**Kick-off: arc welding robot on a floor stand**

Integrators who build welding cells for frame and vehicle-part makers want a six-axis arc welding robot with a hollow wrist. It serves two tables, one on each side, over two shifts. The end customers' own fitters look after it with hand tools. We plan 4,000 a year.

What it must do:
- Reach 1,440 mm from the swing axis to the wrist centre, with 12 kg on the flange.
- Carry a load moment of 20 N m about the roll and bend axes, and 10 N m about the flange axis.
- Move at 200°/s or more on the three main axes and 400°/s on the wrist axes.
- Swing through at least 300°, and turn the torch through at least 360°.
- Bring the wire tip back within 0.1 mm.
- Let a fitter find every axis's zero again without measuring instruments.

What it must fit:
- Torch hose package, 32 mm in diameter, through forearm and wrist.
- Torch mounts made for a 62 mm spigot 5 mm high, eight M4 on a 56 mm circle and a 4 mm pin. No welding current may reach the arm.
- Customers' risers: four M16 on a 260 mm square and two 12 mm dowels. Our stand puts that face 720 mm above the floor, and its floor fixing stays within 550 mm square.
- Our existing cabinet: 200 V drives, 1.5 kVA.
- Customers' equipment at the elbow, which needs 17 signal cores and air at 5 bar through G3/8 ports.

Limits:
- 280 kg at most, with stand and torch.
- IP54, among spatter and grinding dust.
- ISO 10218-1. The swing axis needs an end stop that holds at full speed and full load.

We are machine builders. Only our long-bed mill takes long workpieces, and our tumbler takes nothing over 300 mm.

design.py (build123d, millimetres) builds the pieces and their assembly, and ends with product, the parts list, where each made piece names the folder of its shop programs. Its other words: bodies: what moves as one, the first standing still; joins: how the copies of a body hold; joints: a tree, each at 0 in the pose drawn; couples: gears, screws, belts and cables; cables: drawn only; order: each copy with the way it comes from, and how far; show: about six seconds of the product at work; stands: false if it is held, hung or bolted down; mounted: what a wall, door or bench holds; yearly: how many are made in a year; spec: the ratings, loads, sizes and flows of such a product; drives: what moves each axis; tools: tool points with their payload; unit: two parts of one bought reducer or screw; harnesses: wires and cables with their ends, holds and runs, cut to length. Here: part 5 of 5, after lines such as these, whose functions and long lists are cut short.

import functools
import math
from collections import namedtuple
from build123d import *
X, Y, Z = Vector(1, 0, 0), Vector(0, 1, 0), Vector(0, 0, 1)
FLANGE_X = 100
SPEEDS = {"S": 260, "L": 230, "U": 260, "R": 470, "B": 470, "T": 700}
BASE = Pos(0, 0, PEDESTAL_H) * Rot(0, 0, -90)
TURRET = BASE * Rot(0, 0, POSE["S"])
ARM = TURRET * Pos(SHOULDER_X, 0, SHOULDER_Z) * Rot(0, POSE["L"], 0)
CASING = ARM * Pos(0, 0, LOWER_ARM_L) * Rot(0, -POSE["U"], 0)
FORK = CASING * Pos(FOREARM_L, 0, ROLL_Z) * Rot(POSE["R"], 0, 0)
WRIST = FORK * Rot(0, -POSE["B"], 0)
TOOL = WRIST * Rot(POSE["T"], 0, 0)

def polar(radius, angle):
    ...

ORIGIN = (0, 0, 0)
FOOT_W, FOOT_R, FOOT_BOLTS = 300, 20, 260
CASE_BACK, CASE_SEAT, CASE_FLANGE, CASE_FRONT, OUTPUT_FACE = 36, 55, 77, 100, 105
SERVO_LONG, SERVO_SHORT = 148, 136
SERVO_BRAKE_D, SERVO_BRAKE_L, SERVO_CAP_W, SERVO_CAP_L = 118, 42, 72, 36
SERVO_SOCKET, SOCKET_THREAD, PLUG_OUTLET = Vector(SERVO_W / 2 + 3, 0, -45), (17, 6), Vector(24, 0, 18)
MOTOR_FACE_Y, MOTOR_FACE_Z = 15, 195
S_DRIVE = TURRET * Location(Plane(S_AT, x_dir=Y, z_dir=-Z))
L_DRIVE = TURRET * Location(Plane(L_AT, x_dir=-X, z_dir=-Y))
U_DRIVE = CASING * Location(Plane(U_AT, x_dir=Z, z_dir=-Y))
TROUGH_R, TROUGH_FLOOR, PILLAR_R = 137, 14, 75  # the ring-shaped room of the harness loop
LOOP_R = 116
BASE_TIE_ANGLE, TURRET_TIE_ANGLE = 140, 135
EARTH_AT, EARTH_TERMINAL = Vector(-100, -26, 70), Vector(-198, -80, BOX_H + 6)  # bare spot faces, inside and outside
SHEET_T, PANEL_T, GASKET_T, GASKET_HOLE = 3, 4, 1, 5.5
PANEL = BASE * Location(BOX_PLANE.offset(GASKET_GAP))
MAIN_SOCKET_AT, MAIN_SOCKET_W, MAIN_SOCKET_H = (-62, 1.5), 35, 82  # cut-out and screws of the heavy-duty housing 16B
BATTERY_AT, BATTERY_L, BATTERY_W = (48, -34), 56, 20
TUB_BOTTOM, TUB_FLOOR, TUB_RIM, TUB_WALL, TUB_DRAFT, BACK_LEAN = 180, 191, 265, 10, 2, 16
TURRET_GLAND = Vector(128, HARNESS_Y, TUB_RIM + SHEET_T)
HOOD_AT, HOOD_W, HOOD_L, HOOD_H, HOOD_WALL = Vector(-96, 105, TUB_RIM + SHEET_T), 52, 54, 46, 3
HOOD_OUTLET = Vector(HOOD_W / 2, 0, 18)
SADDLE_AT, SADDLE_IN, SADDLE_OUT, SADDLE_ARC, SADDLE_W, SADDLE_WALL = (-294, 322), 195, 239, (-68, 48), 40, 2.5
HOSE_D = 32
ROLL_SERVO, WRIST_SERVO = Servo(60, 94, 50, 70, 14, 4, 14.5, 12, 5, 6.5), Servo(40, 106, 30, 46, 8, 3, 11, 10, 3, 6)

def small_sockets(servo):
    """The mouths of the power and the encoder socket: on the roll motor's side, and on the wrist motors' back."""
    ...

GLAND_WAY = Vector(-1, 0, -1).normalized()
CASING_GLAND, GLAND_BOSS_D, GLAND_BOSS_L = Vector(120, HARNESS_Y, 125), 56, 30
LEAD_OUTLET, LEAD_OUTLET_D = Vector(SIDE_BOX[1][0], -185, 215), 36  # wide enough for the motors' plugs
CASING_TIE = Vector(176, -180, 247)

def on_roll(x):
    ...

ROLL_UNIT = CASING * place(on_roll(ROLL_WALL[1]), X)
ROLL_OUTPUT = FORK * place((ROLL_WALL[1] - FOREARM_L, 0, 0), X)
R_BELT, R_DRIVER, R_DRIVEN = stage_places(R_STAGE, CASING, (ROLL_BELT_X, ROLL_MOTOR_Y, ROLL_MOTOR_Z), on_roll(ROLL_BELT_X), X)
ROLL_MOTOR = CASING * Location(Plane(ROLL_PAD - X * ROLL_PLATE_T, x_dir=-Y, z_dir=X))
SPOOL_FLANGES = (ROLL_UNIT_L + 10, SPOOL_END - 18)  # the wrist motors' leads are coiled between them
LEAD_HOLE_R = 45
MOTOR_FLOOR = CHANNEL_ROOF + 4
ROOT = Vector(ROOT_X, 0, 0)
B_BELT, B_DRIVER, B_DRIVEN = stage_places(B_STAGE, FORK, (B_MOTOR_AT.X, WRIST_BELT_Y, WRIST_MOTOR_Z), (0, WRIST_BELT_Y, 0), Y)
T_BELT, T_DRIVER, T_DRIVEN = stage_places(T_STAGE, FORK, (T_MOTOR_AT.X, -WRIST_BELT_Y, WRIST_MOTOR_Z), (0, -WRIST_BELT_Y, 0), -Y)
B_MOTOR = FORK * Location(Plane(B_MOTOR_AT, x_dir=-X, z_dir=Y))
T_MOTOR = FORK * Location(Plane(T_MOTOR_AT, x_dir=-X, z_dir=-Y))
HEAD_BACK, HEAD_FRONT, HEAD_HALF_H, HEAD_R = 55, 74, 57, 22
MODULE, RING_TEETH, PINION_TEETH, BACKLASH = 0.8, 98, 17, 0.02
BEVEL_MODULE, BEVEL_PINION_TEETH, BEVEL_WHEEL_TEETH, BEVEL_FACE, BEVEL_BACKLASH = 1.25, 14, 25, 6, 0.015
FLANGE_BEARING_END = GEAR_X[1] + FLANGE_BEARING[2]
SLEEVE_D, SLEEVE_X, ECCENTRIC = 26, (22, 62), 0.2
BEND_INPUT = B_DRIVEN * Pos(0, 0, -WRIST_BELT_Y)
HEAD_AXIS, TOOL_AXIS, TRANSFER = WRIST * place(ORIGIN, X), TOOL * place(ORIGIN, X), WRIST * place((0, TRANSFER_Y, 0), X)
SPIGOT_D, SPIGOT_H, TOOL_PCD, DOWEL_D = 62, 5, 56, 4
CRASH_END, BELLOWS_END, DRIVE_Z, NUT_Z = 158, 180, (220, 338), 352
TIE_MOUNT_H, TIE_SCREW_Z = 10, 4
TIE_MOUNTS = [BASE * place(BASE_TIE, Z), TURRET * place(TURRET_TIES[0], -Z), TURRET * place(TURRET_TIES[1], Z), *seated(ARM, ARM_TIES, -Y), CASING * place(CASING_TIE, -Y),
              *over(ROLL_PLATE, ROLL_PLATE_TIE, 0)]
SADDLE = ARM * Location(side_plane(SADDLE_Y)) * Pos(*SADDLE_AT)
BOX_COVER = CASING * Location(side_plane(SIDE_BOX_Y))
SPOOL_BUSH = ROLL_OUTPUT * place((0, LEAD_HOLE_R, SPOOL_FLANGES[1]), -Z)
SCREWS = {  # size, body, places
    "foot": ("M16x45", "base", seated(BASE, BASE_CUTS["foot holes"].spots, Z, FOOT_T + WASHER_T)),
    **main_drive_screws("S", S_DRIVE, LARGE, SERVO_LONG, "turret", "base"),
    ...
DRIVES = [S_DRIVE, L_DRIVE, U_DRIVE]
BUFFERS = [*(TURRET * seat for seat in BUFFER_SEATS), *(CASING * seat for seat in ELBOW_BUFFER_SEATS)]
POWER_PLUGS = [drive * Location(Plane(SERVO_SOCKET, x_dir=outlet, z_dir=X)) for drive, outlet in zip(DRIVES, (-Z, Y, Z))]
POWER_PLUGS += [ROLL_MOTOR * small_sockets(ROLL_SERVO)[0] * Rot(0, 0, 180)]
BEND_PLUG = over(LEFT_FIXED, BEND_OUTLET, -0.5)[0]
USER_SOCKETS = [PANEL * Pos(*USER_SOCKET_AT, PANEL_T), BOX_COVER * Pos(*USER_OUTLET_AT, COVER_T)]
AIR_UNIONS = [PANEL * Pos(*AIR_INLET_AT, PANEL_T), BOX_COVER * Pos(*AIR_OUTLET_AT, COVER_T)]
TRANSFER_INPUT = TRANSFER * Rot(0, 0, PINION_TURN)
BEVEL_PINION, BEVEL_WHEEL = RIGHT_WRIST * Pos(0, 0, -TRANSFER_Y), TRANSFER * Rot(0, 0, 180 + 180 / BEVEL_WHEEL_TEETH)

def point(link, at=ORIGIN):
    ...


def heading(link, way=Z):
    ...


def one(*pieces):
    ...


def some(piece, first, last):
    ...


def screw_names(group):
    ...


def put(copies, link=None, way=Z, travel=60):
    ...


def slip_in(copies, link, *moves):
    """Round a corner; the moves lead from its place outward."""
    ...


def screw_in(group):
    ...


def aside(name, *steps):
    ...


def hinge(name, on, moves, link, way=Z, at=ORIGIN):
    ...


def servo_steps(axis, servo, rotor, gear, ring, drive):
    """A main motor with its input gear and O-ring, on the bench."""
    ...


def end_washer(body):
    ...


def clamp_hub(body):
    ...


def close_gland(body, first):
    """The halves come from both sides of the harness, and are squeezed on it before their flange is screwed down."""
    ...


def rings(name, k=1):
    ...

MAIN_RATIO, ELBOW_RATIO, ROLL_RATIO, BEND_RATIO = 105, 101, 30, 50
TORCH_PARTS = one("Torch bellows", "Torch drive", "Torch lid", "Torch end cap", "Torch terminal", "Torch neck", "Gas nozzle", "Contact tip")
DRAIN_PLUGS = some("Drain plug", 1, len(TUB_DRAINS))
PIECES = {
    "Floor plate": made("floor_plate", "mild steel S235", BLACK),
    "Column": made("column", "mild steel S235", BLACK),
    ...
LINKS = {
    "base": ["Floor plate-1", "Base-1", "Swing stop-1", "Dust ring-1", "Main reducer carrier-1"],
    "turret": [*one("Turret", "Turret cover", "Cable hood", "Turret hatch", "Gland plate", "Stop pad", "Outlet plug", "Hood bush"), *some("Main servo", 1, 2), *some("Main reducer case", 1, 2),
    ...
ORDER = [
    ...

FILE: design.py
    # axis L
    put("Case O-ring-2", L_DRIVE), put(["Main reducer case-2", "Main reducer carrier-2"], L_DRIVE, Z, 80), screw_in("L case"), put("Hub O-ring-2", L_DRIVE),
    *(put(f"Stop buffer-{k}", seat, Z, 20) for k, seat in enumerate(BUFFERS[:2], 1)),
    aside("lower arm", put("Lower arm-1"), put(some("Mark plate", 3, 4), ARM, Y), screw_in("arm marks"), screw_in("arm boss")),
    put("@lower arm", L_DRIVE), put(some("Hub washer", 1, 9), L_DRIVE), screw_in("L hub"), put("Vent plug-2", L_DRIVE),
    servo_steps("L", "Main servo-2", "Main rotor-2", "Main input gear-2", "Motor O-ring-2", L_DRIVE),
    put("@L motor", L_DRIVE, -Z, 150), screw_in("L motor"), put("Grease nipple-2", TURRET, Z, 20),
    put(some("Mark plate", 1, 2), TURRET, Z, 20), screw_in("turret marks"),
    put(some("Tie mount", 4, 5), ARM, -Y), screw_in("arm ties"),
    # axis U
    aside("elbow", put("Elbow casing-1"), put("Motor O-ring-4", U_DRIVE), put(one("Elbow reducer case", "Elbow reducer carrier"), U_DRIVE), screw_in("U case"),
          put("Hub O-ring-3", U_DRIVE), put("Home plate-1", CASING, Y), screw_in("home plate"), put("Neck cover-1", CASING, Y), screw_in("neck cover"),
          put("Tie mount-6", CASING, -Y, 160), screw_in("casing tie"), *(put(f"Stop buffer-{k}", seat, Z, 20) for k, seat in enumerate(BUFFERS[2:], 3))),
    put("@elbow", U_DRIVE, -Z), put(some("Hub washer", 10, 15), U_DRIVE), screw_in("U hub"), put("Vent plug-3", U_DRIVE),
    servo_steps("U", "Elbow servo-1", "Elbow rotor-1", "Elbow input gear-1", "Motor O-ring-3", U_DRIVE),
    put("@U motor", U_DRIVE, -Z, 120), screw_in("U motor"), put("Grease nipple-3", CASING, -X, 20), screw_in("feeder pad"),
    # axis R
    aside("roll unit", put(one("Roll unit case", "Roll flexspline", "Roll wave generator")), put("Guide tube-1", CASING, X, 150), put("Roll shaft-1", CASING, X), screw_in("roll output"),
          slip_in(["Spool bush-1"], FORK, X * -12, Z * 40)),
    put("@roll unit", CASING, X, 210), screw_in("roll case"), put(rings("Roll"), CASING, X), put("Roll seal-1", CASING, X),
    put("Roll pulley-1", CASING, -X, 100), screw_in("roll pulley"),
    aside("R motor", put(one("Roll servo", "Roll rotor")), put("Roll motor plate-1", CASING, X), screw_in("roll motor"), put("Roll motor pulley-1", CASING, X), *clamp_hub("R rotor"),
          put("Tie mount-7", CASING, -X), screw_in("motor tie")),
    put("@R motor", CASING, -X, 40), {"put": ["Roll belt-1"], "in_place": "threaded"}, screw_in("roll plate"), put(some("Grease pipe", 2, 3), CASING, -X),
    aside("rear cover", put("Rear cover-1"), put("Rear seal-1", CASING, X), put(rings("Rear"), CASING, X), put("Bearing retainer-1", CASING, X), screw_in("rear retainer"), screw_in("hose guide")),
    put("@rear cover", CASING, -X), screw_in("rear cover"), put(["Grease nipple-4", "Outlet plug-2"], CASING, -X, 20),
    put("Forearm fork-1", FORK, X), put(screw_names("fork root"), FORK, X, 220), put(some("Fork plug", 1, 2), FORK, X, 20),
    # wrist; the sleeve is turned until the spur gears have their play at the tightest place of a turn, and locked
    aside("transfer", put("Transfer shaft-1"), put(rings("Transfer", 2), WRIST, -X), put(one("Transfer spacer", "Transfer spring"), WRIST, -X), put("Transfer sleeve-1", WRIST, -X),
          put(rings("Transfer", 1), WRIST, -X), put("Wheel shim-1", WRIST, -X), put("Wheel key-1", TRANSFER_INPUT, X, 20)),
    aside("spindle", put("Tool flange-1"), put(rings("Flange"), WRIST, -X), put("Ring gear-1", WRIST, -X), screw_in("ring gear")),
    aside("bend unit", put(one("Bend unit case", "Bend flexspline")), put("Bend plug-1", BEND_PLUG, Z, 20)),
    aside("wrist", put("Wrist housing-1"), put("Rear seal-2", WRIST, X), put("@transfer", WRIST, X, 80), slip_in(["Bevel wheel-1"], WRIST, X * -14, Y * -50),
          slip_in([end_washer("T transfer")], WRIST, X * -6, Y * -40), put(screw_names("T transfer end"), WRIST, -X, 70),
          put("@spindle", WRIST, X), put("Set screw-1", WRIST, -Z), put("Flange housing-1", WRIST, X), screw_in("head"), put("Flange seal-1", WRIST, X),
          put("Wrist cap-1", WRIST, -Z), screw_in("wrist cap"), put("@bend unit", WRIST, Y), screw_in("bend output"),
          put(["Grease nipple-5", "Gear nipple-1"], WRIST, -X, 20)),
    put(rings("Trunnion"), FORK, -Y), put("Bearing retainer-2", FORK, -Y), screw_in("tip retainer"), put("@wrist", FORK, X, 120),
    aside("bend input", put("Bend shaft-1"), put("Bend wave generator-1", FORK, -Y), put(rings("Cap", 1), FORK, Y), put("Cap spacer-1", FORK, Y), put("Bend cap-1", FORK, Y),
          put("Cap spring-1", FORK, Y), put(rings("Cap", 2), FORK, Y), put("Bend key-1", BEND_INPUT, X, 20), put("Bend pulley-1", FORK, Y), *clamp_hub("B input")),
    put("@bend input", FORK, Y), screw_in("bend cap"),
    aside("pinion", put("Bevel pinion-1"), put("Pinion shim-1", FORK, -Y), put("Pinion key-1", BEVEL_PINION, X, 20)),
    aside("trunnion", put("Bevel shaft-1"), put("Turn pulley-1", FORK, Y), screw_in("turn pulley"), put(rings("Bevel", 2), FORK, Y), put(one("Bevel spacer", "Bevel spring"), FORK, Y),
          put("Trunnion-1", FORK, Y), put(rings("Bevel", 1), FORK, Y), put("@pinion", FORK, Y), *clamp_hub("T input")),
    put("@trunnion", FORK, -Y), put(screw_names("trunnion"), FORK, -Y, 40),
    # each belt goes on slack, and is tensioned by sliding its motor before the plate's screws are tightened
    aside("B motor", put(["Wrist servo-1", "Wrist rotor-1"]), put("Wrist motor plate-1", FORK, Y), screw_in("B motor"), put("Wrist motor pulley-1", FORK, Y), *clamp_hub("B rotor")),
    put("@B motor", FORK, Y, 130), {"put": ["Bend belt-1"], "in_place": "threaded"}, screw_in("B plate"),
    aside("T motor", put(["Wrist servo-2", "Wrist rotor-2"]), put("Wrist motor plate-2", FORK, -Y), screw_in("T motor"), put("Wrist motor pulley-2", FORK, -Y), *clamp_hub("T rotor")),
    put("@T motor", FORK, -Y, 130), {"put": ["Turn belt-1"], "in_place": "threaded"}, screw_in("T plate"),
    # plugs, and the covers over the harness
    *close_gland("casing", 3),
    put("Lead bush-1", CASING, -X, 20), put("Power plug-3", POWER_PLUGS[2], Z, 15), put("Power plug-4", POWER_PLUGS[3], Z, 15),
    aside("panel", put("Connector plate-1"), put("Main socket-1", PANEL), screw_in("main socket"), put(one("User socket", "Air union"), PANEL), put(one("Socket nut", "Union nut"), PANEL, -Z),
          put("Battery pack-1", PANEL, -Z), screw_in("battery"), put(some("Board post", 1, 4), PANEL, -Z), screw_in("posts"), put("Encoder board-1", PANEL, -Z), screw_in("board")),
    put("Connector gasket-1", PANEL), put("@panel", PANEL), screw_in("connector plate"),
    slip_in(["Gland plate-1"], TURRET, X * 30, Y * -200), slip_in(screw_names("gland plate"), TURRET, Z * 40, Y * -250),
    slip_in(["Turret cover-1"], TURRET, X * -30, Z * 30), screw_in("turret cover, back"), slip_in(screw_names("turret cover, side"), TURRET, Z * 40, Y * -250), screw_in("corner bolt"),
    *close_gland("turret", 1), put("Turret hatch-1", TURRET), screw_in("hatch"),
    slip_in(["Power plug-1"], TURRET, Y * 15, Z * 150), put("Power plug-2", POWER_PLUGS[1], Z, 15), put("Hood bush-1", TURRET), put("Cable hood-1", TURRET), screw_in("hood"),
    put("Harness guard-1", ARM, -Y), put(some("Saddle post", 1, 4), ARM, -Y),
    aside("box lid", put("Box cover-1"), put(["User socket-2", "Air union-2"], BOX_COVER), put(["Socket nut-2", "Union nut-2"], BOX_COVER, -Z)),
    put("@box lid", BOX_COVER), screw_in("box cover"),
    put("Left cover-1", FORK, Y), screw_in("left cover"), put("Right cover-1", FORK, -Y), screw_in("right cover"),
    # welding gear
    aside("saddle", put("Hose saddle-1"), put("Saddle plate-1", ARM, Y), put(some("Saddle screw", 1, 2), ARM, Y, 25)), put("@saddle", ARM, -Y), screw_in("saddle plate"),
    {"put": some("Hose strap", 1, 2), "in_place": "threaded"},
    put("Tool dowel-1", TOOL, X), put("Torch adapter-1", TOOL, X), screw_in("adapter"), put("Tool dowel-2", TOOL, X),
    put("Collision box-1", TOOL, X), screw_in("collision box"), put(TORCH_PARTS, TOOL, X),
]

# ================================================================ wiring
# All rails come from the cabinet through the main socket; the cabinet takes 1.5 kVA.
#   200 V three-phase, one servo amplifier an axis: S and L 9 A (26 A peak), U 5 A (15 A), R 2 A (6 A), B and T 1.2 A (4 A); wires U, V, W and PE.
#   24 V, 3 A brake supply, one output an axis, 0.5 A each; the brakes close without current.
#   5 V, 1 A encoder supply, fused and shared on the encoder board, 0.12 A each; a screened twisted pair takes each encoder to its amplifier.
#   3.6 V from the battery pack, through the board, keeps the encoders' counts while the cabinet is off.
#   The stop buttons of cabinet and pendant open the amplifiers' contactors and the brake supply. The arm has no fan and no switch.
#   17 user cores with earth, 1 A each, and one air line run from the connector plate to the elbow casing.
#   Each pair's screen has a drain wire with a contact of its own in every plug, from the encoder's case through the board to the cabinet, where it is earthed.
#   The frame's earth comes by the main socket's leading contact to a bare spot face in the base; a second one outside takes the cell's earth lead.
#   Welding current, gas, water, the wire drive and the collision box's switch run in the torch's hose package, which is only drawn
MOTOR_AMPS = {"S": 9, "L": 9, "U": 5, "R": 2, "B": 1.2, "T": 1.2}
ENCODER_SOCKETS = {axis: f"J{k}" for k, axis in enumerate(MOTOR_AMPS, 2)}
USER_COLOURS = "white brown green yellow grey pink blue red black violet grey-pink red-blue white-green brown-green white-yellow yellow-brown white-grey".split()


def encoder_nets(axis):
    return ["+5V", "GND", "BAT", "SCREEN", f"{axis}_DATA+", f"{axis}_DATA-"]


def bus_nets():
    return ["+5V_IN", "GND", *(net for axis in MOTOR_AMPS for net in encoder_nets(axis)[3:])]


def main_pins(axis):
    """The main socket's contacts for an axis; 1 to 24 are the heavy ones."""
    k = list(MOTOR_AMPS).index(axis)
    return [3 * k + 1, 3 * k + 2, 3 * k + 3, 19 + k, 25 + 2 * k, 26 + 2 * k]


def power_wires(axis, start, pins, end, last=0):
    """Phases, earth and brake, from these pins of start; last: the pins that come before them at the end."""
    amps = MOTOR_AMPS[axis]
    size = "AWG16" if amps > 6 else "AWG18" if amps > 2 else "AWG24"
    cores = [*((f"{axis}_{phase}", f"{size} {colour} PTFE 600 V", amps) for phase, colour in zip("UVW", ("red", "white", "black"))), ("PE", f"{size} green-yellow PTFE 600 V", 0),
             (f"{axis}_BRAKE+", "AWG24 yellow PTFE", 0.5), (f"{axis}_BRAKE-", "AWG24 blue PTFE", 0.5)]
    return [[net, f"{start}.{pins[pin - 1]}", f"{end}.{last + pin}", kind, load] for pin, (net, kind, load) in enumerate(cores, 1)]


def encoder_wires(axis, start, end, first=0, last=0):
    cores = zip(encoder_nets(axis), ("red", "black", "orange"), (0.12, 0.12, 0.001))
    return [[net, f"{start}.{first + pin}", f"{end}.{last + pin}", f"AWG26 {colour} PTFE", load] for pin, (net, colour, load) in enumerate(cores, 1)]


def data_pair(axis, start, end, first=0, last=0):
    cores = [[net, str(first + pin), str(last + pin), colour, 0.03] for pin, net, colour in zip((4, 5, 6), encoder_nets(axis)[3:], ("screen", "blue", "white"))]
    return {"kind": "2x0.14 screened twisted pair robot cable", "d": 2.5, "from": start, "to": end, "cores": cores}


def plug(copy, kind, link, at, out, **more):
    return {"on": copy, "by": kind, "at": point(link, at), "out": heading(link, out), **more}


def hold(link, at, along, **by):
    return {**by, "at": point(link, at), "along": heading(link, along)}


def tie(k, link, along, bundle, **more):
    return {"tie": f"Tie mount-{k}", "at": point(TIE_MOUNTS[k - 1], Z * (TIE_MOUNT_H + bundle / 2)), "along": heading(link, along), **more}


def led(link, *spots):
    return [point(link, spot) for spot in spots]


def covered(cover, *via):
    return {"via": list(via), "cover": cover}


def main_plugs(axis, copy, length, encoder_exit):
    k = list(MOTOR_AMPS).index(axis)
    fitting = {"after": f"Power plug-{k + 1}", "keyed": "axis label"}
    return {f"{axis} power": plug(copy, "M17 6", POWER_PLUGS[k], PLUG_OUTLET, X, drawn=f"Power plug-{k + 1}", **fitting),
            f"{axis} encoder": plug(copy, "M12 8", DRIVES[k], (SERVO_CAP_W / 2 + 6, 0, 14 - length), X, exit=heading(DRIVES[k], encoder_exit), **fitting)}


def small_plugs(axis, copy, motor, servo):
    return {f"{axis} {use}": plug(copy, kind, motor * mouth, ORIGIN, Z, row=heading(motor * mouth, X), keyed="axis label")
            for use, kind, mouth in zip(("power", "encoder"), ("Micro-Fit 2x3", "DF11 2x3"), small_sockets(servo))}


def loop_point(angle, z):
    return point(BASE, (*polar(LOOP_R, angle), z))


def coil_point(turn):
    """The wrist's leads lie round the roll shaft like a coil spring; turn: degrees back from the bush."""
    return point(ROLL_OUTPUT, (*polar(LEAD_HOLE_R + 2, 90 + turn), SPOOL_FLANGES[1] - 13 - turn / 36))


WRIST_PINS = {"B": 0, "T": 12}
WRIST_PLUG_AT = (165, -165, 208)
LOOP_LOW, LOOP_HIGH = TROUGH_FLOOR + 20, TUB_BOTTOM - 20
# The loop in the base and the coil round the roll shaft are laid and tied as those joints are built; each harness has one step here
HARNESSES = [
    {"name": "Arm", "after": screw_names("T plate")[0],
     "ends": {
         "main": plug("Connector plate-1", "heavy-duty 57", PANEL, (*MAIN_SOCKET_AT, PANEL_T - 12), -Z, drawn="Main socket-1", amps=10),
         "user in": plug("Connector plate-1", "M23 19", USER_SOCKETS[0], Z * -10, -Z, drawn="User socket-1"),
         "user out": plug("Box cover-1", "M23 19", USER_SOCKETS[1], Z * -10, -Z, drawn="User socket-2", fitted_in_place=True),
         "air in": plug("Air union-1", "fitting", AIR_UNIONS[0], Z * -12, -Z),
         "air out": plug("Air union-2", "fitting", AIR_UNIONS[1], Z * -12, -Z, exit=heading(CASING, -X)),
         "earth": plug(screw_names("earth")[0], "ring M6", BASE, EARTH_AT, -X, row=heading(BASE)),
         "bus": {"board": "Encoder board-1", "ref": "J1"},
         **{f"{axis} board": {"board": "Encoder board-1", "ref": ref, "keyed": "axis label"} for axis, ref in ENCODER_SOCKETS.items()},
         **main_plugs("S", "Main servo-1", SERVO_LONG, Y),
         **main_plugs("L", "Main servo-2", SERVO_LONG, Y),
         **main_plugs("U", "Elbow servo-1", SERVO_SHORT, Z),
         "R power": plug("Roll servo-1", "M17 6", POWER_PLUGS[3], PLUG_OUTLET, X, drawn="Power plug-4", keyed="axis label"),
         "R encoder": plug("Roll servo-1", "M12 8", ROLL_MOTOR * small_sockets(ROLL_SERVO)[1], ORIGIN, Z, exit=heading(CASING, Z), keyed="axis label"),
         "wrist": {"by": "Micro-Fit 2x12", "at": point(CASING, WRIST_PLUG_AT), "out": heading(CASING, -Z), "row": heading(CASING, Y), "body": "casing", "mates": "Wrist.arm", "fitted_in_place": True}},
     "holds": {
         "foot": hold(BASE, (-148, 14, 42), (1, 0.4, 0)),
         "base tie": tie(1, BASE, polar(1, BASE_TIE_ANGLE - 90), 20),
         "loop tie": tie(2, TURRET, polar(1, TURRET_TIE_ANGLE + 95), 20, after=screw_names("loop tie")[0]),
         "tub": hold(TURRET, (-112, -45, 206), (0.1, -1, 0.3)),
         "well": hold(TURRET, (-52, HOOD_AT.Y, HOOD_AT.Z + HOOD_OUTLET.Z), X),
         "turret tie": tie(3, TURRET, X, 17),
         "turret gland": hold(TURRET, TURRET_GLAND + Z * 10, Z, by="Harness gland-1"),
         "lower tie": tie(4, ARM, Z, 17),
         "upper tie": tie(5, ARM, Z, 17),
         "casing gland": hold(CASING, CASING_GLAND + GLAND_WAY * 10, -GLAND_WAY, by="Harness gland-3"),
         "box": hold(CASING, CASING_GLAND - GLAND_WAY * 40, -GLAND_WAY),
         "elbow": hold(CASING, LEAD_OUTLET - X * 22, -X),
         "motor tie": tie(7, CASING, Y, 7)},
     "runs": [
         covered("sleeve", "main", 160, "foot"), ["main", 135, *led(BASE, (-214, 16, 76)), "bus"], ["user in", 165, "foot"], ["earth", 210, *led(BASE, (-160, -30, 85), (-190, 20, 95)), "main"],
         ["air in", 290, *led(BASE, (-192, 16, 52), (-162, -16, 54), (-192, -48, 48), (-222, -18, 38), (-195, 6, 34)), "foot"],  # a loop, so that the plate can be drawn out
         *([f"{axis} board", 185, "foot"] for axis in MOTOR_AMPS),
         covered("braid", "foot", 90, "base tie", 595, *(loop_point(a, LOOP_LOW) for a in (100, 60, 20, -10)), loop_point(-40, (LOOP_LOW + LOOP_HIGH) / 2), loop_point(-10, LOOP_HIGH), "loop tie", 145, "tub"),
         covered("sleeve", "tub", 380, *led(TURRET, (-120, -100, 232), (-165, -60, 245), (-135, 50, 235), (-112, 100, 255)), "well"),
         *(covered("sleeve", "well", length, *led(TURRET, *way), end) for end, length, way in (
             ("S power", 75, []), ("S encoder", 120, []), ("L power", 225, [(10, 112, 310), (55, 75, 375)]), ("L encoder", 245, [(20, 122, 305), (70, 145, 385)]))),
         covered("sleeve", "tub", 115, "turret tie", 250, *led(TURRET, (30, -128, 203), (95, -172, 208)), "turret gland", 455, "lower tie", 81, "upper tie", 437, "casing gland", 50, "box"),
         ["box", 135, *led(CASING, (195, -175, 178)), "user out"], ["box", 77, "air out"], ["box", 65, "wrist"],
         covered("sleeve", "box", 115, *led(CASING, (155, -196, 195)), "elbow", 170, *led(CASING, (72, -188, 180), (92, -165, 125)), "motor tie"),
         covered("sleeve", "elbow", 45, "R power"), covered("sleeve", "elbow", 85, "R encoder"),
         covered("sleeve", "motor tie", 200, *led(CASING, (85, -75, 120), (45, -45, 122), (8, -5, 104)), "U power"), covered("sleeve", "motor tie", 290, *led(CASING, (88, -72, 124), (60, -45, 126), (40, 5, 120), (28, 40, 100)), "U encoder")],
     "wires": [
         *(wire for axis in "SLUR" for wire in power_wires(axis, "main", main_pins(axis), f"{axis} power") + encoder_wires(axis, f"{axis} board", f"{axis} encoder")),
         *(wire for axis, pin in WRIST_PINS.items() for wire in power_wires(axis, "main", main_pins(axis), "wrist", pin) + encoder_wires(axis, f"{axis} board", "wrist", 0, pin + 6)),
         ["PE", "main.PE", "earth.1", "AWG14 green-yellow PTFE 600 V"], ["+5V_IN", "main.37", "bus.1", "AWG24 red PTFE", 0.75], ["GND", "main.38", "bus.2", "AWG24 black PTFE", 0.75]],
     "cables": [
         *(data_pair(axis, "main", "bus", 35 + 3 * k, 3 * k - 1) for k, axis in enumerate(MOTOR_AMPS)),
         *(data_pair(axis, f"{axis} board", f"{axis} encoder") for axis in "SLUR"),
         *(data_pair(axis, f"{axis} board", "wrist", 0, pin + 6) for axis, pin in WRIST_PINS.items()),
         {"kind": "18x0.14 robot cable", "d": 6.8, "from": "user in", "to": "user out",
          "cores": [*([f"USER{k}", str(k), str(k), colour, 1] for k, colour in enumerate(USER_COLOURS, 1)), ["PE", "18", "18", "green-yellow", 0]]},
         {"kind": "PU hose 8x5 black", "d": 8, "from": "air in", "to": "air out"}]},
    {"name": "Wrist", "after": screw_names("T plate")[0],
     "ends": {
         "arm": {"by": "Micro-Fit 2x12", "at": point(CASING, WRIST_PLUG_AT), "out": heading(CASING, Z), "row": heading(CASING, Y), "body": "casing", "mates": "Arm.wrist"},
         **small_plugs("B", "Wrist servo-1", B_MOTOR, WRIST_SERVO),
         **small_plugs("T", "Wrist servo-2", T_MOTOR, WRIST_SERVO)},
     "holds": {
         "casing tie": hold(CASING, CASING_TIE + Vector(13, -TIE_MOUNT_H / 2, 0), Y, tie="Tie mount-6"),
         "spool": hold(SPOOL_BUSH, Z * -3, -Z, by="Spool bush-1"),
         "root": hold(FORK, ROOT + Vector(11, 0, LEAD_HOLE_R), X),
         "floor": hold(FORK, (-278, -15, MOTOR_FLOOR + 3), -Y, by="glue", on="Forearm fork-1")},  # a stick-on clip between the motors
     "runs": [
         covered("braid", "arm", 85, *led(CASING, (166, -190, 246), (178, -208, 248)), "casing tie", 750, *led(CASING, (195, -140, 246)), *map(coil_point, range(720, 0, -45)), "spool", 26, "root"),
         *(covered("sleeve", start, length, *led(FORK, *way), end) for start, end, length, way in (
             ("root", "T power", 105, [(-354, 25, 52), (-350, 54, 52), (-336, 64, 52)]), ("root", "T encoder", 125, [(-354, 25, 62), (-348, 52, 64), (-322, 60, 62)]),
             ("root", "floor", 170, [(-356, 25, 40), (-340, 48, 38), (-295, 48, 38), (-278, 20, 36)]),
             ("floor", "B power", 85, [(-276, -48, 44), (-262, -62, 52)]), ("floor", "B encoder", 100, [(-274, -48, 37), (-248, -60, 39)])))],
     "wires": [wire for axis, pin in WRIST_PINS.items() for wire in power_wires(axis, "arm", range(pin + 1, pin + 7), f"{axis} power") + encoder_wires(axis, "arm", f"{axis} encoder", pin + 6)],
     "cables": [data_pair(axis, "arm", f"{axis} encoder", pin + 6) for axis, pin in WRIST_PINS.items()]},
    {"name": "Battery", "after": "Encoder board-1",
     "ends": {"pack": plug("Battery pack-1", "lead", PANEL, (BATTERY_AT[0] + BATTERY_L / 2, BATTERY_AT[1], -13), X), "board": {"board": "Encoder board-1", "ref": "J8"}},
     "runs": [["pack", 75, "board"]],
     "wires": [["CELL1", "pack.1", "board.1", "AWG26 red", 0.01], ["GND", "pack.2", "board.2", "AWG26 black", 0.01]]},
]

# The torch's hose package, with the wire liner in it: through wrist and arm, over the saddle, and on to the cell's balancer and feeder.
# These two are left out, so the points that they hold are given to the base
HOSE_R = SADDLE_OUT + HOSE_D / 2
SADDLE_STATIONS = (55, 25, 0, -25, -58)


def over_saddle(radius, height):
    return [["lower arm", point(SADDLE, (*polar(radius, angle), height)), heading(SADDLE, polar(1, angle - 90))] for angle in SADDLE_STATIONS]


def beside(stations):
    return [[body, [x, y - 17, z - 10], way] for body, (x, y, z), way in stations]


HOSE = [
    ["flange", point(TOOL, X * (CRASH_END - 10)), heading(TOOL, -X)],
    ["wrist", point(WRIST, X * HEAD_BACK), heading(WRIST, -X)],
    ["forearm", point(FORK, (-130, 0, -8)), heading(FORK, -X)],
    ["forearm", point(FORK, ROOT + X * 20), heading(FORK, -X)],
    ["casing", point(CASING, on_roll(55)), heading(CASING, -X)],
    ["casing", point(ARM, (-20, -20, 815)), heading(ARM, (-1, -0.15, 0.08))],
    ["casing", point(ARM, (-183, -60, 767)), heading(ARM, (-1, -0.35, -0.72))],
    ["lower arm", point(ARM, (-368, -150, 628)), heading(ARM, (0, -0.8, -0.6))],
    *over_saddle(HOSE_R, SADDLE_W - HOSE_D / 2),
    ["base", [236, 250, 1077], [0.7, 0, -0.7]],
    ["base", [355, 250, 972], [1, 0, 0]],
    ["base", [429, 290, 1140], [0, 0.3, 1]],
    ["base", [353, 450, 1438], [-0.4, 0.1, 0.9]],
    ["base", [165, 450, 1705], [-1, 0.3, 0.1]],
    ["base", [171, 490, 1542], [0.3, 0, -1]],
    ["base", [240, 490, 1269], [0, 0, -1]],
    ["base", [150, 490, 1158], [-1, 0, 0.05]],
    ["base", [-80, 490, 1228], [-1, 0, 0.35]],
]
HOSE_CUFFS = [{"d": HOSE_D + 8, "finish": "black rubber", "through": [[body, list(Vector(at) + Vector(way).normalized() * 14 * end), way] for end in (-1, 1)]}
              for body, at, way in (HOSE[k] for k in (5, 6, 13, 14, 18, 19))]
GAS_TUBE = [*beside(HOSE[6:8]), *over_saddle(SADDLE_OUT + 4, 6), *beside(HOSE[13:16])]  # strapped to the hose
HOSE_BRANCH = [  # a taped branch under the hose, and the control lead that leaves it
    {"d": d, "finish": "black rubber", "through": [["casing", point(ARM, at), heading(ARM, way)] for at, way in stations]} for d, stations in (
        (30, (((-71, -30, 815), -Z), ((-78, -30, 788), -Z))),
        (6, (((-84, -31, 793), (-1, -0.2, -0.3)), ((-178, -58, 754), (-1, -0.3, -0.5)))))]
TORCH_LEADS = [  # cooling water and the wire drive's lead
    {"d": 7, "finish": finish, "through": [["flange", point(TOOL_AXIS, at), heading(TOOL_AXIS, way)] for at, way in stations]} for finish, stations in (
        ("#3a9aa8 plastic", (((0, -56, 173), -Z), ((12, -90, 156), -Y), ((18, -128, 200), Z), ((8, -100, 242), Z))),
        ("white plastic", (((0, -87, 184), -Y), ((0, -140, 200), Z), ((24, -100, 229), Y), ((10, -46, 222), Y))))]

product = {
    "name": "Six-axis hollow-wrist arc welding robot, 1440 mm reach, 12 kg",
    "yearly": 4000,
    "pieces": PIECES,

    "bodies": {body: copies + [name for group in SCREWS if SCREWS[group][1] == body for name in screw_names(group)] for body, copies in LINKS.items()},
    "joins": [
        # MAG fillet welds
        ["Column-1", "Floor plate-1", "weld"], ["Top plate-1", "Column-1", "weld"], *[[rib, other, "weld"] for rib in some("Rib", 1, 4) for other in one("Column", "Floor plate", "Top plate")],
        # retaining compound, which lets the thin rings line up with the roll unit
        ["Roll bearing outer-1", "Elbow casing-1", "glue"], ["Roll bearing inner-1", "Roll shaft-1", "glue"],
        *[[drain, "Turret-1", "snap"] for drain in DRAIN_PLUGS], *[[strap, "Hose saddle-1", "tie"] for strap in some("Hose strap", 1, 2)],
        ["Roll seal-1", "Elbow casing-1", "press"], ["Trunnion bearing outer-1", "Forearm fork-1", "press"], ["Rear bearing outer-1", "Rear cover-1", "press"],
        ["Flange seal-1", "Flange housing-1", "press"], ["Rear seal-1", "Rear cover-1", "press"], ["Rear seal-2", "Wrist housing-1", "press"],
        ["Tool dowel-1", "Tool flange-1", "press"], ["Tool dowel-2", "Torch adapter-1", "press"], *[[dowel, "Top plate-1", "press"] for dowel in some("Foot dowel", 1, 2)],
        ["Bend wave generator-1", "Bend shaft-1", "press"], ["Guide tube-1", "Roll shaft-1", "press"],
        # the small bearings' inner rings are tight; their outer rings slide in, and retaining compound sets round them under the wave springs' preload
        *[[ring, seat, how] for name, seats in (("Cap", one("Bend cap", "Bend shaft")), ("Bevel", one("Trunnion", "Bevel shaft")), ("Transfer", one("Transfer sleeve", "Transfer shaft")))
          for k in (1, 2) for ring, seat, how in zip(rings(name, k), seats, ("glue", "press"))],
        ["Lead bush-1", "Elbow casing-1", "press"], ["Spool bush-1", "Roll shaft-1", "press"],
    ],
    # The ranges are the controller's. Just beyond them, the padded dog of S meets its steel stop, and L and U two buffers each.
    "joints": [
        hinge("S", "base", "turret", TURRET, Z, Z * (MOTOR_FACE_Z - CASE_FLANGE)),
        hinge("L", "turret", "lower arm", ARM, Y, Y * (MOTOR_FACE_Y - CASE_FLANGE)),
        hinge("U", "lower arm", "casing", CASING, -Y, Y * (MOTOR_FACE_Y - CASE_FLANGE)),
        hinge("R", "casing", "forearm", ROLL_UNIT),
        hinge("B", "forearm", "wrist", WRIST, -Y),
        hinge("T", "wrist", "flange", TOOL, X, X * FLANGE_BEARING_END),
        hinge("S rotor", "turret", "S rotor", S_DRIVE),
        hinge("L rotor", "turret", "L rotor", L_DRIVE),
        hinge("U rotor", "casing", "U rotor", U_DRIVE),
        hinge("R input", "casing", "R input", R_DRIVEN),
        hinge("R rotor", "casing", "R rotor", R_DRIVER),
        hinge("B input", "forearm", "B input", B_DRIVEN),
        hinge("B rotor", "forearm", "B rotor", B_DRIVER),
        hinge("T transfer", "wrist", "T transfer", TRANSFER, Z, Z * SLEEVE_X[1]),
        hinge("T input", "wrist", "T input", T_DRIVEN),
        hinge("T rotor", "forearm", "T rotor", T_DRIVER),
    ],
    "couples": [
        {"follows": "S rotor", "drive": "S", "ratio": MAIN_RATIO, "between": ["Main input gear-1", "Main reducer carrier-1"], "unit": True},
        {"follows": "L rotor", "drive": "L", "ratio": -MAIN_RATIO, "between": ["Main input gear-2", "Main reducer carrier-2"], "unit": True},
        {"follows": "U rotor", "drive": "U", "ratio": -ELBOW_RATIO, "between": ["Elbow input gear-1", "Elbow reducer carrier-1"], "unit": True},
        {"follows": "R input", "drive": "R", "ratio": -ROLL_RATIO, "between": ["Roll wave generator-1", "Roll flexspline-1"], "unit": True},
        {"follows": "R rotor", "drive": "R input", "between": ["Roll motor pulley-1", "Roll pulley-1"], "belt": "Roll belt-1"},
        {"follows": "B input", "drive": "B", "ratio": BEND_RATIO, "between": ["Bend wave generator-1", "Bend flexspline-1"], "unit": True},
        {"follows": "B rotor", "drive": "B input", "between": ["Wrist motor pulley-1", "Bend pulley-1"], "belt": "Bend belt-1"},
        {"follows": "T transfer", "drive": "T", "ratio": -RING_TEETH / PINION_TEETH, "between": ["Transfer shaft-1", "Ring gear-1"]},
        {"follows": "T input", "drive": "T transfer", "ratio": -BEVEL_WHEEL_TEETH / BEVEL_PINION_TEETH, "between": ["Bevel pinion-1", "Bevel wheel-1"]},
        {"follows": "T rotor", "drive": "T input", "between": ["Wrist motor pulley-2", "Turn pulley-1"], "belt": "Turn belt-1"},
    ],
    # rated: motor torque x ratio x efficiency (0.85 cycloidal and gears, 0.7 strain wave), or the reducer's rating if that is less
    # on R the input's two lip seals first take up to 0.7 of the 2.35 N m behind the belt, which leaves 34.6 N m, and the output's seals 1.3 more
    # peak: the amplifier's limit, set to what the reducer bears; on T, to what the bevel gears bear
    "drives": [
        {"joint": "S", "by": ["Main servo-1", "Main rotor-1"], "rated": 640, "peak": 1600, "speed": SPEEDS["S"], "brake": True},
        {"joint": "L", "by": ["Main servo-2", "Main rotor-2"], "rated": 640, "peak": 1600, "speed": SPEEDS["L"], "brake": True},
        {"joint": "U", "by": ["Elbow servo-1", "Elbow rotor-1"], "rated": 300, "peak": 750, "speed": SPEEDS["U"], "brake": True},
        {"joint": "R", "by": ["Roll servo-1", "Roll rotor-1"], "rated": 33, "peak": 100, "speed": SPEEDS["R"], "brake": True},
        {"joint": "B", "by": ["Wrist servo-1", "Wrist rotor-1"], "rated": 25, "peak": 56, "speed": SPEEDS["B"], "brake": True},
        {"joint": "T", "by": ["Wrist servo-2", "Wrist rotor-2"], "rated": 15, "peak": 25, "speed": SPEEDS["T"], "brake": True, "with": "B"},
    ],
    "tools": [{"on": "Tool flange-1", "at": point(TOOL, X * FLANGE_X), "payload_kg": 12}],
    "harnesses": HARNESSES,
    "cables": [{"d": HOSE_D, "finish": "black rubber", "through": HOSE}, {"d": 8, "finish": "white plastic", "through": GAS_TUBE}, *HOSE_CUFFS, *HOSE_BRANCH, *TORCH_LEADS],
    "order": ORDER,
    "show": [
        {"move": {"S": 12, "L": 28, "U": 4, "R": -24, "B": -4, "T": 62}, "seconds": 1},
        {"move": {"S": 40, "L": 24, "U": -2, "T": 20}, "seconds": 1.5, "steady": True},
        {"move": {"S": 160, "L": 0, "U": 25, "R": -70, "B": 45, "T": -110}, "seconds": 1.2},
        {"move": {"S": 170, "L": 24, "U": -2, "R": -24, "B": -4, "T": 104}, "seconds": 0.8},
        {"move": {"S": 195, "L": 28, "U": 4, "T": 62}, "seconds": 1.3, "steady": True},
        {"move": {"S": 0, "L": 0, "U": 0, "R": 0, "B": 0, "T": 0}, "seconds": 1.4},
    ],
    "stands": False,
    "mounted": ["Floor plate-1", *some("Anchor stud", 1, 8)],
    "spec": {"grams": 245000, "volts": 200, "watts": 1500, "ip": 54, "mates": [["Tool flange-1", f"PCD {TOOL_PCD}"], ["Base-1", f"holes {FOOT_BOLTS}"]],
             "flows": [{"of": "air", "bar": 5, "in": point(AIR_UNIONS[0]), "out": point(AIR_UNIONS[1]), "bore": 5}]},
}
